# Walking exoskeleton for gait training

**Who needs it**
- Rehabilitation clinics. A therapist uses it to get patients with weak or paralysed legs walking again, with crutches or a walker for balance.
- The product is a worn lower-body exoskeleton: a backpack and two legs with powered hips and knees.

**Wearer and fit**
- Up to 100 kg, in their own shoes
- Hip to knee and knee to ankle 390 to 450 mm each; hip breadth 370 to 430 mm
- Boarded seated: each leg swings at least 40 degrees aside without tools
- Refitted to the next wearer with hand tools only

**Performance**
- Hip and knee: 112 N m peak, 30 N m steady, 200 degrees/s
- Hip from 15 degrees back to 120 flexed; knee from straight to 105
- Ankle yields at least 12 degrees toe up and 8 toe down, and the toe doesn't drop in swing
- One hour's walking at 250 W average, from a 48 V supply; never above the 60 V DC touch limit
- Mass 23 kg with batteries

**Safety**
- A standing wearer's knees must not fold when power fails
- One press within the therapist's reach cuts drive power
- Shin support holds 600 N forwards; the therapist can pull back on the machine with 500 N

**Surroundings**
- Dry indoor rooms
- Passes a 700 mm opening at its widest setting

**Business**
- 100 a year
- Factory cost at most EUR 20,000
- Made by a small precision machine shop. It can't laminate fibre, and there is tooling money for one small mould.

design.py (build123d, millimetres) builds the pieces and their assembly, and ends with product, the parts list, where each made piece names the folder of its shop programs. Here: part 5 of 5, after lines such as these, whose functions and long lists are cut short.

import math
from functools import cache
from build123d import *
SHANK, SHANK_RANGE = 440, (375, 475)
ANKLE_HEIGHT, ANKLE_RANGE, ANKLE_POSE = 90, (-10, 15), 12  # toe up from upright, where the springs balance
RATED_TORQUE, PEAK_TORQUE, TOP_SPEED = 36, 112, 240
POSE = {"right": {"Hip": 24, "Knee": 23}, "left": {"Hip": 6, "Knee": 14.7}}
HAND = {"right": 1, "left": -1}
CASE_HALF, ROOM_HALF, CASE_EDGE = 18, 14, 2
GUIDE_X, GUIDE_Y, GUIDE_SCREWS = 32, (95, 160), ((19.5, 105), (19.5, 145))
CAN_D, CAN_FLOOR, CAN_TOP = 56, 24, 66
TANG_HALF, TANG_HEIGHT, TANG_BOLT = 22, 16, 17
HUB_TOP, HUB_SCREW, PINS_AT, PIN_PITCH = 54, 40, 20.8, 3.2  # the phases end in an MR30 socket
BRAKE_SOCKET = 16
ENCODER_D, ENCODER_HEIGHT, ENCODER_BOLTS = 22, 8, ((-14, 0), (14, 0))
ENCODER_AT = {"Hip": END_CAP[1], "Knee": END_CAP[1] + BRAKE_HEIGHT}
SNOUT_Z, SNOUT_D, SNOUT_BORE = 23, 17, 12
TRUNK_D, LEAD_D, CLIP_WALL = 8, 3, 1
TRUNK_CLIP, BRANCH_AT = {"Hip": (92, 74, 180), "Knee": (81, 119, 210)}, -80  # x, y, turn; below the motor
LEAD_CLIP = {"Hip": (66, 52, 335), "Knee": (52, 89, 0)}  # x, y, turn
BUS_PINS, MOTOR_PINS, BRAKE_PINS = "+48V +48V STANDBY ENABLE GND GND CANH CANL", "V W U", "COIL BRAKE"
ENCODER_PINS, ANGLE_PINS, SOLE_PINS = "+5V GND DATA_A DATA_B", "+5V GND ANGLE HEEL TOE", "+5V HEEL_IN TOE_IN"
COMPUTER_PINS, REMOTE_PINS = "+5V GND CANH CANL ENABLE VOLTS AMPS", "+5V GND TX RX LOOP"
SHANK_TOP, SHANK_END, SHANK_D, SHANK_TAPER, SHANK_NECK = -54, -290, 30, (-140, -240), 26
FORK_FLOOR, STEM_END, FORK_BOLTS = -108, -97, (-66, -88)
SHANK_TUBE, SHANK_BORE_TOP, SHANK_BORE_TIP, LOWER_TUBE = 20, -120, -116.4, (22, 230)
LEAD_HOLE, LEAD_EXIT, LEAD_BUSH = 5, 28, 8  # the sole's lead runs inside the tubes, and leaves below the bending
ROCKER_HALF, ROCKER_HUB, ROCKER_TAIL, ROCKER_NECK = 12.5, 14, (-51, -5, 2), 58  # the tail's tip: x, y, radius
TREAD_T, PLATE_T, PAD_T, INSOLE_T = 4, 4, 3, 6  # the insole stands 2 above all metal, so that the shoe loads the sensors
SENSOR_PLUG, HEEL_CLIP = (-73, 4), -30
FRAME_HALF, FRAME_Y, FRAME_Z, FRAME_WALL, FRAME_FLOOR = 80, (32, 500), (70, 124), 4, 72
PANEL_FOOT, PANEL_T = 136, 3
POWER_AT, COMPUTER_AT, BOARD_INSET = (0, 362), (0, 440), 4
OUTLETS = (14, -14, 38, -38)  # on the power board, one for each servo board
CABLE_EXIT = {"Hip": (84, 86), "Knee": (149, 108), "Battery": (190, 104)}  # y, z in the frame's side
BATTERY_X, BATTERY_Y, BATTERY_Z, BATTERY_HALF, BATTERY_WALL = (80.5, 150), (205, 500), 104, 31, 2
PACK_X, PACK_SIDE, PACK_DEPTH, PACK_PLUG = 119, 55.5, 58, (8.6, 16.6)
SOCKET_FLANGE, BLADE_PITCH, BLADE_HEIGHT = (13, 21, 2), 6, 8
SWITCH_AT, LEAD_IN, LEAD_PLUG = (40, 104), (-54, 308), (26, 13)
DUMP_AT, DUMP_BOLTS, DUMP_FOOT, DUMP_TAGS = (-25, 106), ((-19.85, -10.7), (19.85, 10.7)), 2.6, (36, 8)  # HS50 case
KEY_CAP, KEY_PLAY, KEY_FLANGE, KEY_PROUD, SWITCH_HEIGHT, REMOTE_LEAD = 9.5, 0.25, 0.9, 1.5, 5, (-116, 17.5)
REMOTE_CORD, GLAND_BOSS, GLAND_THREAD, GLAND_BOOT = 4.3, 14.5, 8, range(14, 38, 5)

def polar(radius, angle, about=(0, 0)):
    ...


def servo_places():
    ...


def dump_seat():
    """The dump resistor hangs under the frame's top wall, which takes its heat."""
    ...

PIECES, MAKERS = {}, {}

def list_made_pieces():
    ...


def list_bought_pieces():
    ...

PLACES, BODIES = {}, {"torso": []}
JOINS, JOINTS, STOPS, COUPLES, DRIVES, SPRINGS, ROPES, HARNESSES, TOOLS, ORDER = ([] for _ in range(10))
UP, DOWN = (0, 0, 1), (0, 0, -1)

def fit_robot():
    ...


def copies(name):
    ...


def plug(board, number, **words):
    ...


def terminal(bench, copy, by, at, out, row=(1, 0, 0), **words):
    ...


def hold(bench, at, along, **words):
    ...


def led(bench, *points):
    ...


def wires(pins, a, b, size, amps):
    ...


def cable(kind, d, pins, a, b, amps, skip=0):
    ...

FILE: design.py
def wire_drive(name, kind, drive, servo, after, holds, runs):
    """From a servo board to a drive's motor, brake, encoder and angle board; runs lead it as far as the drive's clip."""
    case, motor, top = drive["bench"], drive["motor"], ENCODER_AT[kind]
    corner, (x, y, _) = polar(CAN_D / 2 + 3.2, 225), LEAD_CLIP[kind]
    to_branch, to_clip, to_board = {"Hip": (27, 60, 80), "Knee": (27, 65, 99)}[kind]
    harness = {
        "name": name, "after": after,
        "ends": {"phases": plug(servo, 2, keyed="by its length", fitted_in_place=True),  # housings go on behind the grommet
                 "sensors": plug(servo, 3, keyed="by its length", fitted_in_place=True),
                 "motor": terminal(motor, drive["stator"], "MR30", (0, -PINS_AT, TANG_HEIGHT), DOWN),
                 "screen": hold(motor, (*corner, HUB_SCREW), UP, by="strip", body=case.body),
                 "encoder": terminal(motor, drive["encoder"], "JST SH 4", (0, -ENCODER_D / 2 - 1, top + 4), (0, -1, 0)),
                 "angle": plug(drive["board"], 1)},
        "holds": {**holds, "drive": drive["trunk clip"], "lead": drive["lead clip"],
                  "branch": hold(motor, (0, -SNOUT_Z, BRANCH_AT), UP), "nose": hold(motor, (0, -SNOUT_Z, -30), UP)},
        "runs": [*runs, {"via": ["drive", to_branch, "branch", 50, "nose"], "cover": "braid"}, ["nose", 37, "motor"],
                 ["nose", 78, *led(motor, (-14, -22, -2)), "screen"],
                 ["screen", top - 5, *led(motor, (*corner, top - 1), (-8, -24, top + 5)), "encoder"],
                 ["branch", to_clip, *led(case, (x + 8, y + 24, CASE_HALF + 7)), "lead", to_board, "angle"]],
        "wires": wires(MOTOR_PINS, "phases", "motor", "AWG16 PTFE", 5),
        "cables": [cable("screened twisted-pair robot cable", 2.8, ENCODER_PINS, "sensors", "screen", 0.03),
                   cable("screened robot cable", LEAD_D, ANGLE_PINS, "sensors", "angle", 0.02, skip=4)]}
    harness["wires"] += wires(ENCODER_PINS, "screen", "encoder", "AWG28 flex", 0.03)
    if kind == "Knee":
        harness["ends"] |= {"coil": plug(servo, 4, keyed="by its length", fitted_in_place=True),
                            "brake": terminal(motor, drive["brake"], "JST PH 2", (3, BRAKE_SOCKET, top + 2.6), (1, 0, 0), (0, 1, 0))}
        harness["holds"]["can"] = hold(motor, (*polar(CAN_D / 2 + 1.3, 315), HUB_SCREW), UP, by="tape", on=drive["can"])
        harness["runs"] += [["coil", 65, "split"],
                            ["nose", 78, *led(motor, (14, -22, -2)), "can", 104, *led(motor, (22, -22, top - 6), (24, 0, top + 3)), "brake"]]
        harness["wires"] += wires(BRAKE_PINS, "coil", "brake", "AWG26 silicone", 0.25)
    HARNESSES.append(harness)


def wire_leg(half, side, bay, leg, after):
    hip, knee, number = leg["Hip"], leg["Knee"], list(HAND).index(side) + 1
    wire_drive(f"Hip {side}", "Hip", hip, f"Servo board-{number}", after,
               {"split": hold(half, (36, 116, 86), (0, 1, 0)), "frame": bay["Hip"]},
               [["phases", 66, *led(half, (34, 146, 116), (35, 139, 104), (35, 134, 90)), "split"],
                ["sensors", 80, *led(half, (34 + 20 * half.hand, 152, 104), (36 + 6 * half.hand, 132, 91)), "split"],
                {"via": ["split", 57, "frame", 196, *led(half, (118, 64, 84), (152, 22, 74), (184, 32, 56)), "drive"], "cover": "braid"}])
    wire_drive(f"Leg {side}", "Knee", knee, f"Servo board-{number + 2}", after,
               {"split": hold(half, (48, 200, 112), (0, 1, 0)), "frame": bay["Knee"], "upper": hip["upper clip"],
                "inner": hip["inner clip"], "outer": hip["outer clip"], "thigh": leg["thigh"]["clip"]},
               [["phases", 55, *led(half, (40, 232, 118)), "split"],
                ["sensors", 90 - 5 * half.hand, *led(half, (36 + 22 * half.hand, 246, 110), (42 + 10 * half.hand, 222, 118)), "split"],
                {"via": ["split", 70, "frame", 216, *led(hip["bench"], (138, 164, 95), (114, 164, 55), (74, 128, 38)), "upper",
                         68, *led(hip["bench"], (47, 60, 23)), "inner", 96, *led(hip["bench"], (-8, 52, 22), (-17, 60, 0)), "outer",
                         192, *led(hip["bench"], (20, -40, -36)), "thigh",
                         478, *led(knee["bench"], *((GUIDE_X, y, CASE_HALF + 7) for y in GUIDE_Y[::-1]),
                                 (42, 40, 34), (70, 0, 36), (115, 0, 36), (132, 42, 32), (108, 86, 28)), "drive"], "cover": "braid"}])
    wire_foot(side, knee["board"], leg["shank"], leg["foot"])


def wire_foot(side, board, shank, foot):
    """The sole's wires cross the knee in a sleeve, and lie coiled inside the telescope. Their bare ends are led up the
    open shank tube and down the lower tube before the two are put together; bushes and housings go on afterwards."""
    tube, neck, turns, joined, hung = shank["bench"], foot["neck"], 7, f"@{side} foot", f"@{side} lower leg"
    top, length = SHANK_BORE_TOP - 15, SHANK + SHANK_BORE_TOP - LEAD_EXIT - 30
    coil = [(*polar(4.2, 90 * k), top - length * k / (4 * turns)) for k in range(4 * turns + 1)]
    HARNESSES.append({
        "name": f"Foot {side}", "after": shank["pin"],
        "ends": {"knee": plug(board, 2, after=hung, fitted_in_place=True),
                 "sole": terminal(foot["sole"], foot["sensor"], "JST GH 3", (*SENSOR_PLUG, PLATE_T + 6), UP, (0, 1, 0),
                                  after=joined, fitted_in_place=True)},
        "holds": {"fork": hold(tube, (*polar(SHANK_D / 2 + 1.3, 225), sum(FORK_BOLTS) / 2), UP, tie=shank["tube"], after=hung),
                  "roof": hold(tube, (0, 0, FORK_FLOOR - LEAD_BUSH / 2), UP, by=shank["bush"], after=shank["bush"]),
                  "nape": hold(neck, (LEAD_BUSH / 2 - ROCKER_HUB, LEAD_EXIT, 0), (1, 0, 0), by=foot["bush"], after=foot["bush"]),
                  "heel": foot["clip"] | {"after": joined}},
        "runs": [{"via": ["knee", 101, *led(tube, (-31, -23, -36), (-21, -21, -56)), "fork",
                          50, *led(tube, (-15, -4, -94), (-8, 0, -102)), "roof"], "cover": "sleeve"},
                 {"via": ["roof", 346, *led(tube, *coil), "nape"], "cover": "sleeve"},  # the coil is heat-set; laid in the sleeve
                 {"via": ["nape", 120, *led(neck, (-50, 26, 0), (-70, 0, 0)), "heel", 43, "sole"], "cover": "sleeve"}],
        "wires": wires(SOLE_PINS, "knee", "sole", "AWG28 flex", 0.01)})


def wire_robot(torso, bays, legs, after):
    for k, ((x, y), outlet) in enumerate(zip(servo_places(), OUTLETS), 1):
        supply = [[f"DRIVE{k}>+48V" if net == "+48V" else net, *ends, size.replace("26", "18"), 2.6] if net in ("+48V", "GND")
                  else [net, *ends, size, amps] for net, *ends, size, amps in wires(BUS_PINS, "power", "servo", "AWG26 silicone", 0.08)]
        HARNESSES.append({
            "name": f"Supply {k}", "after": after, "wires": supply,
            "ends": {"power": plug("Power board-1", 2 + k, keyed="all four are alike in use"), "servo": plug(f"Servo board-{k}", 1)},
            "runs": [{"via": ["power", 145 if k < 3 else 55, torso.point(outlet, (y + POWER_AT[1]) / 2, 113), "servo"], "cover": "twisted"}]})
    for k, (side, bay) in enumerate(bays.items(), 1):
        half = torso.on(hand=HAND[side])
        wire_leg(half, side, bay, legs[side], after)
        HARNESSES.append({
            "name": f"Battery {side}", "after": after,
            "ends": {"pack": terminal(bay["bay"], bay["socket"], "lead", (PACK_X, BATTERY_Y[0] - 7, 0), (0, -1, 0), pitch=BLADE_PITCH),
                     "power": plug("Power board-1", k, fitted_in_place=True)},
            "holds": {"wall": hold(half, (FRAME_HALF - FRAME_WALL - 3, 242, BATTERY_Z), (0, 1, 0), by="tape", on="Frame-1")},
            "runs": [["pack", 112, *led(half, (105, 187, BATTERY_Z), (FRAME_HALF - 2, *CABLE_EXIT["Battery"]), (65, 206, 103)), "wall",
                      126, *led(half, (63, 274, 104), (60, 338, 110)), "power"]],
            "wires": [["GND", "pack.1", "power.1", "AWG14 silicone black", 10], [f"BAT{k}", "pack.2", "power.2", "AWG14 silicone red", 10]]})
    HARNESSES.append({
        "name": "Computer link", "after": after, "ends": {"power": plug("Power board-1", 8), "computer": plug("Computer board-1", 1)},
        "runs": [["power", 50, torso.point(0, 403, 102), "computer"]], "wires": wires(COMPUTER_PINS, "power", "computer", "AWG28 flex", 0.3)})
    HARNESSES.append({
        "name": "Dump resistor", "after": after,
        "ends": {"power": plug("Power board-1", 9, keyed="by its length"),
                 **{tag: terminal(torso.on(dump_seat().location), "Dump resistor-1", "solder", (s * (DUMP_TAGS[0] - 1.5), 0, DUMP_TAGS[1] + 1.2), UP)
                    for tag, s in (("plus", -1), ("minus", 1))}},
        "holds": {"split": hold(torso, (-40, 448, 110), (0, 1, 0))},
        "runs": [{"via": ["power", 80, torso.point(-50, 400, 114), "split"], "cover": "twisted"}, ["split", 46, "plus"], ["split", 70, "minus"]],
        "wires": [["DUMP_FEED", "power.1", "plus.1", "AWG18 silicone red", 2.6], ["DUMP", "power.2", "minus.1", "AWG18 silicone blue", 2.6]]})
    HARNESSES.append({
        "name": "Power switch", "after": after,
        "ends": {"switch": terminal(torso, "Power switch-1", "solder", (SWITCH_AT[0], FRAME_Y[1] - 24, SWITCH_AT[1]), (0, -1, 0), pitch=5),
                 "power": plug("Power board-1", 7)},
        "runs": [{"via": ["switch", 100, torso.point(47, 405, 104), "power"], "cover": "twisted"}],
        "wires": [[net, f"switch.{k}", f"power.{k}", "AWG24 red", 0.4] for k, net in enumerate(("FEED", "STANDBY"), 1)]})


def wire_controller(torso, remote):
    panel = FRAME_Z[1] + PANEL_T
    HARNESSES.append({
        "name": "Panel lead", "after": "Computer board-1",
        "ends": {"socket": terminal(torso, "Lead socket-1", "solder", (*LEAD_IN, panel - 8), DOWN, pitch=1.3),
                 "computer": plug("Computer board-1", 2)},
        "runs": [["socket", 150, *led(torso, (-50, 335, 117), (-25, 370, 112)), "computer"]],
        "wires": wires(REMOTE_PINS, "socket", "computer", "AWG28 flex", 0.06)})
    HARNESSES.append({
        "name": "Controller lead", "after": "Lead plug-1",
        "ends": {"keypad": plug("Keypad board-1", 1, after="@keypad", fitted_in_place=True),
                 "torso": terminal(torso, "Lead socket-1", "M8 5", (LEAD_IN[0] - LEAD_PLUG[0], LEAD_IN[1], panel + LEAD_PLUG[1]),
                                   (-1, 0, 0), (0, 1, 0), drawn="Lead plug-1")},
        "holds": {"gland": hold(remote, (REMOTE_LEAD[0] - 6, 0, REMOTE_LEAD[1]), (1, 0, 0), by="Cable gland-1"),
                  "boot": hold(remote, (REMOTE_LEAD[0] - GLAND_BOOT.stop - 8, 0, REMOTE_LEAD[1]), (1, 0, 0))},
        "runs": [["keypad", 34, "gland", 40, "boot"],
                 {"via": ["boot", 350, *led(torso, (-184, 458, 187), (-190, 420, 182), (-185, 310, 170), (-160, 265, 160), (-125, 280, 150)),
                          "torso"], "cover": "spiral"}],
        "cables": [cable("cable", REMOTE_CORD, REMOTE_PINS, "keypad", "torso", 0.06)]})


def stride(**angles):
    moves = {}
    for word, angle in angles.items():
        side, kind = word.split("_")
        moves[f"{side} {kind}"] = angle - POSE[side].get(kind.capitalize(), ANKLE_POSE)
    return moves


if __name__ == "__main__":
    list_made_pieces()
    list_bought_pieces()
    fit_robot()

    assembly = Compound(children=[
        *copies("Frame"),  # Frame
        *copies("Dump resistor"),  # Dump resistor
        *copies("Cap screw M3x6"),  # Cap screw M3x6
        *copies("Thermal pad"),  # Thermal pad
        *copies("Servo board"),  # Servo board
        *copies("Power board"),  # Power board
        *copies("Computer board"),  # Computer board
        *copies("Button screw M3x8"),  # Button screw M3x8
        *copies("Power switch"),  # Power switch
        *copies("Switch nut"),  # Switch nut
        *copies("Battery rail"),  # Battery rail
        *copies("Trunk grommet"),  # Trunk grommet
        *copies("Countersunk screw M4x10"),  # Countersunk screw M4x10
        *copies("Battery shelf"),  # Battery shelf
        *copies("Button screw M4x10"),  # Button screw M4x10
        *copies("Battery socket"),  # Battery socket
        *copies("Pelvis guide"),  # Pelvis guide
        *copies("Hip case right"),  # Hip case right
        *copies("Pivot bearing"),  # Pivot bearing
        *copies("Pivot washer"),  # Pivot washer
        *copies("Rail block"),  # Rail block
        *copies("Rail"),  # Rail
        *copies("Cap screw M2x6"),  # Cap screw M2x6
        *copies("Axle"),  # Axle
        *copies("Stop pin"),  # Stop pin
        *copies("Hardened dowel 5x10"),  # Hardened dowel 5x10
        *copies("Idler"),  # Idler
        *copies("Needle bearing"),  # Needle bearing
        *copies("Hip pulley right"),  # Hip pulley right
        *copies("Pivot shaft"),  # Pivot shaft
        *copies("Magnet holder"),  # Magnet holder
        *copies("Angle magnet"),  # Angle magnet
        *copies("Motor can"),  # Motor can

        *copies("Thrust bearing outer ring"),  # Thrust bearing outer ring
        *copies("Thrust bearing inner ring"),  # Thrust bearing inner ring
        *copies("Bearing retainer"),  # Bearing retainer
        *copies("Hip ball screw"),  # Hip ball screw
        *copies("Hip ball nut"),  # Hip ball nut
        *copies("Rotor hub"),  # Rotor hub
        *copies("Rotor nut"),  # Rotor nut
        *copies("Set screw M4x6"),  # Set screw M4x6
        *copies("Stator"),  # Stator
        *copies("Rotor"),  # Rotor
        *copies("Motor cap"),  # Motor cap
        *copies("Motor encoder"),  # Motor encoder
        *copies("Encoder disc"),  # Encoder disc
        *copies("Cap screw M2.5x6"),  # Cap screw M2.5x6
        *copies("Nut carriage"),  # Nut carriage
        *copies("Dowel 3x16"),  # Dowel 3x16
        *copies("Rope socket"),  # Rope socket
        *copies("Cap screw M2x18"),  # Cap screw M2x18
        *copies("Rope tensioner"),  # Rope tensioner
        *copies("Set screw M6x16"),  # Set screw M6x16
        *copies("Hip lid right"),  # Hip lid right
        *copies("Countersunk screw M3x10"),  # Countersunk screw M3x10
        *copies("Countersunk screw M5x12"),  # Countersunk screw M5x12
        *copies("Pivot plug"),  # Pivot plug
        *copies("Angle board"),  # Angle board
        *copies("Hip motor cover right"),  # Hip motor cover right
        *copies("Button screw M3x6"),  # Button screw M3x6
        *copies("Trunk clip"),  # Trunk clip
        *copies("Button screw M4x6"),  # Button screw M4x6
        *copies("Lead clip"),  # Lead clip
        *copies("Dowel 6x20"),  # Dowel 6x20
        *copies("Hip slide"),  # Hip slide
        *copies("Cap screw M6x20"),  # Cap screw M6x20
        *copies("Hip case left"),  # Hip case left
        *copies("Hip pulley left"),  # Hip pulley left
        *copies("Hip lid left"),  # Hip lid left
        *copies("Hip motor cover left"),  # Hip motor cover left
        *copies("Pelvis cap"),  # Pelvis cap
        *copies("Cap screw M5x35"),  # Cap screw M5x35
        *copies("Cap screw M5x16"),  # Cap screw M5x16
        *copies("Cap screw M6x10"),  # Cap screw M6x10
        *copies("Width knob"),  # Width knob
        *copies("Thigh tube"),  # Thigh tube
        *copies("Swivel washer"),  # Swivel washer
        *copies("Swivel bush"),  # Swivel bush
        *copies("Yoke"),  # Yoke
        *copies("Hardened dowel 5x14"),  # Hardened dowel 5x14
        *copies("Stub washer"),  # Stub washer
        *copies("Cap screw M5x10"),  # Cap screw M5x10
        *copies("Cuff wedge"),  # Cuff wedge
        *copies("Button screw M5x10"),  # Button screw M5x10
        *copies("Thigh plate right"),  # Thigh plate right
        *copies("Thigh strap"),  # Thigh strap
        *copies("Thigh tape"),  # Thigh tape
        *copies("Countersunk screw M5x16"),  # Countersunk screw M5x16
        *copies("Thigh pad"),  # Thigh pad
        *copies("Thigh cover"),  # Thigh cover
        *copies("Thigh leaf"),  # Thigh leaf
        *copies("Hinge bush"),  # Hinge bush
        *copies("Hardened dowel 10x40"),  # Hardened dowel 10x40
        *copies("Set screw M3x6"),  # Set screw M3x6
        *copies("Abduction lock pin"),  # Abduction lock pin
        *copies("Rotation lock pin"),  # Rotation lock pin
        *copies("Knee case right"),  # Knee case right
        *copies("Knee pulley"),  # Knee pulley
        *copies("Knee ball screw"),  # Knee ball screw
        *copies("Knee ball nut"),  # Knee ball nut
        *copies("Brake"),  # Brake
        *copies("Brake disc"),  # Brake disc
        *copies("Cap screw M3x30"),  # Cap screw M3x30
        *copies("Knee lid right"),  # Knee lid right
        *copies("Knee motor cover right"),  # Knee motor cover right
        *copies("Thigh collar right"),  # Thigh collar right
        *copies("Cap screw M4x35"),  # Cap screw M4x35
        *copies("Key screw"),  # Key screw
        *copies("Shank tube"),  # Shank tube
        *copies("Shin band right"),  # Shin band right
        *copies("Shin shell right"),  # Shin shell right
        *copies("Shin pad tape"),  # Shin pad tape
        *copies("Shin pad"),  # Shin pad
        *copies("Shin strap tape"),  # Shin strap tape
        *copies("Shin strap"),  # Shin strap
        *copies("Shank collar"),  # Shank collar
        *copies("Ankle block right"),  # Ankle block right
        *copies("Ankle pin"),  # Ankle pin
        *copies("Dowel 4x12"),  # Dowel 4x12
        *copies("Rocker"),  # Rocker
        *copies("Ankle bush"),  # Ankle bush
        *copies("Lower tube"),  # Lower tube
        *copies("Dowel 5x24"),  # Dowel 5x24
        *copies("Rear ankle spring"),  # Rear ankle spring
        *copies("Spring cap"),  # Spring cap
        *copies("Spring post"),  # Spring post
        *copies("Front ankle spring"),  # Front ankle spring
        *copies("Spring screw"),  # Spring screw
        *copies("Spring adjuster"),  # Spring adjuster
        *copies("Ankle knob"),  # Ankle knob
        *copies("Ankle lid right"),  # Ankle lid right
        *copies("Ankle cover"),  # Ankle cover
        *copies("Ankle pad"),  # Ankle pad
        *copies("Foot spacer"),  # Foot spacer
        *copies("Footplate right"),  # Footplate right
        *copies("Sole sensor right"),  # Sole sensor right
        *copies("Insole right"),  # Insole right
        *copies("Button screw M6x20"),  # Button screw M6x20
        *copies("Binding ear"),  # Binding ear
        *copies("Countersunk screw M5x8"),  # Countersunk screw M5x8
        *copies("Heel stop"),  # Heel stop
        *copies("Instep strap"),  # Instep strap
        *copies("Ratchet buckle"),  # Ratchet buckle
        *copies("Button screw M4x5"),  # Button screw M4x5
        *copies("Instep pad"),  # Instep pad
        *copies("Ladder strap"),  # Ladder strap
        *copies("Button screw M4x12"),  # Button screw M4x12
        *copies("Lock nut"),  # Lock nut
        *copies("Tread right"),  # Tread right
        *copies("Cap screw M4x14"),  # Cap screw M4x14
        *copies("Lead bush"),  # Lead bush
        *copies("Cap screw M6x25"),  # Cap screw M6x25
        *copies("Thigh plate left"),  # Thigh plate left
        *copies("Knee case left"),  # Knee case left
        *copies("Knee lid left"),  # Knee lid left
        *copies("Knee motor cover left"),  # Knee motor cover left
        *copies("Thigh collar left"),  # Thigh collar left
        *copies("Shin band left"),  # Shin band left
        *copies("Shin shell left"),  # Shin shell left
        *copies("Ankle block left"),  # Ankle block left
        *copies("Ankle lid left"),  # Ankle lid left
        *copies("Footplate left"),  # Footplate left
        *copies("Sole sensor left"),  # Sole sensor left
        *copies("Insole left"),  # Insole left
        *copies("Tread left"),  # Tread left
        *copies("Hip cable cover right"),  # Hip cable cover right
        *copies("Tapping screw 2.9x9.5"),  # Tapping screw 2.9x9.5
        *copies("Pivot cap"),  # Pivot cap
        *copies("Cap screw M2.5x8"),  # Cap screw M2.5x8
        *copies("Hip pad tape"),  # Hip pad tape
        *copies("Hip pad"),  # Hip pad
        *copies("Knee cable cover right"),  # Knee cable cover right
        *copies("Cable guide right"),  # Cable guide right
        *copies("Button screw M3x12"),  # Button screw M3x12
        *copies("Hip cable cover left"),  # Hip cable cover left
        *copies("Knee cable cover left"),  # Knee cable cover left
        *copies("Cable guide left"),  # Cable guide left
        *copies("Rear panel"),  # Rear panel
        *copies("Lead socket"),  # Lead socket
        *copies("Thin nut"),  # Thin nut
        *copies("Vent grille"),  # Vent grille
        *copies("Electronics cover"),  # Electronics cover
        *copies("Handle post"),  # Handle post
        *copies("Handle"),  # Handle
        *copies("Cap screw M6x55"),  # Cap screw M6x55
        *copies("Dock magnet"),  # Dock magnet
        *copies("Controller front"),  # Controller front
        *copies("Cable gland"),  # Cable gland
        *copies("Arrow key"),  # Arrow key
        *copies("Menu key"),  # Menu key
        *copies("Side key"),  # Side key
        *copies("Enter key"),  # Enter key
        *copies("Keypad board"),  # Keypad board
        *copies("Key switch"),  # Key switch
        *copies("Stop switch"),  # Stop switch
        *copies("Display"),  # Display
        *copies("Controller back"),  # Controller back
        *copies("Tapping screw 2.9x13"),  # Tapping screw 2.9x13
        *copies("Stop key"),  # Stop key
        *copies("Lead plug"),  # Lead plug
        *copies("Back plate"),  # Back plate
        *copies("Lining tape"),  # Lining tape
        *copies("Back lining"),  # Back lining
        *copies("Bolster"),  # Bolster
        *copies("Lumbar pad"),  # Lumbar pad
        *copies("Sacral pad"),  # Sacral pad
        *copies("Shoulder strap"),  # Shoulder strap
        *copies("Shoulder pad"),  # Shoulder pad
        *copies("Ladder lock"),  # Ladder lock
        *copies("Shoulder webbing"),  # Shoulder webbing
        *copies("Chest strap"),  # Chest strap
        *copies("Waist webbing"),  # Waist webbing
        *copies("Inner flap"),  # Inner flap
        *copies("Abdominal flap"),  # Abdominal flap
        *copies("Waist buckle"),  # Waist buckle
        *copies("Chest buckle"),  # Chest buckle
        *copies("Button screw M5x12"),  # Button screw M5x12
        *copies("Battery base"),  # Battery base
        *copies("Cell pack"),  # Cell pack
        *copies("Battery shell"),  # Battery shell
    ])

    product = {
        "name": "Lower-body gait training exoskeleton",
        "yearly": 100,
        "pieces": PIECES,
        "bodies": BODIES,
        # Every machine screw is set with thread locker; only adjusters and nuts list it
        "joins": JOINS,
        "joints": JOINTS,
        "stops": STOPS,
        "couples": COUPLES,
        "springs": SPRINGS,
        # 0.75 N m (2.35 peak) x 55 (ball screw 12 x 4, pulley R35) x 0.87; 2200 rpm gives 240 degrees a second
        "drives": DRIVES,
        # Rails: PACK 48 V from two packs, each fused at 15 A in the pack and on the power board (AWG14, XT60), joined by diodes;
        #   MOTOR 48 V, 30 A peak, behind the power board's switch: a 100 V MOSFET under a 135 V high-side driver, which
        #   precharges the rail and latches off at about 47 A; each servo board's bridge and brake are fused at 12 A;
        #   above 57 V a comparator switches the dump resistor across it (830 W: two joints braking at peak torque and top speed),
        #   behind a slow 5 A fuse;
        #   STANDBY 48 V 0.4 A, behind a 1 A fuse and the power switch; the stop leaves it on. From it the power board makes
        #   5 V 0.5 A for computer and controller, and each servo board its own 12 V (gates), 5 V (sensors) and 3.3 V.
        # Hip motor, motor encoder, angle board: hip servo board, by the hip harness.
        # Knee motor, brake, motor encoder, angle board: knee servo board, by the leg harness.
        # Sole sensor: knee servo board, by the foot lead and the knee's angle board.
        # Keys and display: computer board, by the controller lead.
        # Stop: the latching key, a pulled plug or a broken core opens LOOP. That or the watchdog clears a latch on the computer
        #   board, and ENABLE falls: the MOTOR switch opens, and each servo board shuts its bridge and drops its brake.
        # Restart: the bridges wait 0.5 s after ENABLE, for the precharge. The motor encoders are absolute and stay powered,
        #   so each knee takes up its load before its brake opens.
        "cables": ROPES,
        "harnesses": HARNESSES,
        "order": ORDER,
        # Each leg swings that of a wearer of 100 kg: thigh, shank and foot. In stance his weight stands on the footplate.
        "tools": TOOLS,
        "balances": True,  # the wearer keeps the balance, with crutches or a walker; empty, it is kept seated
        "carries": [{"on": [f"Insole {side}-1"], "newtons": 1000} for side in HAND],
        "spec": {"grams": 23000, "volts": 48, "watts": 250, "run_hours": 1,
                 "loads": [{"joint": "right hip", "newton_metres": PEAK_TORQUE}, {"joint": "right knee", "newton_metres": PEAK_TORQUE},
                           {"on": "Shin band right-1", "newtons": 600, "way": [0, -1, 0]}, {"on": "Handle-1", "newtons": 500, "way": [0, 1, 0]}]},
        "show": [
            {"move": stride(right_hip=14, right_knee=8, right_ankle=7, left_hip=36, left_knee=65, left_ankle=12), "seconds": 0.8},
            {"move": stride(right_hip=6, right_knee=14.7, right_ankle=12, left_hip=24, left_knee=23), "seconds": 0.7},
            {"move": stride(left_hip=14, left_knee=8, left_ankle=7, right_hip=36, right_knee=65), "seconds": 0.8},
            {"move": stride(left_hip=6, left_knee=14.7, left_ankle=12, right_hip=24, right_knee=23), "seconds": 0.7},
            {"move": stride(right_hip=100, right_knee=95, left_hip=100, left_knee=95), "seconds": 1.5},
            {"move": stride(left_hip=6, left_knee=14.7, right_hip=24, right_knee=23), "seconds": 1.5},
        ],
    }
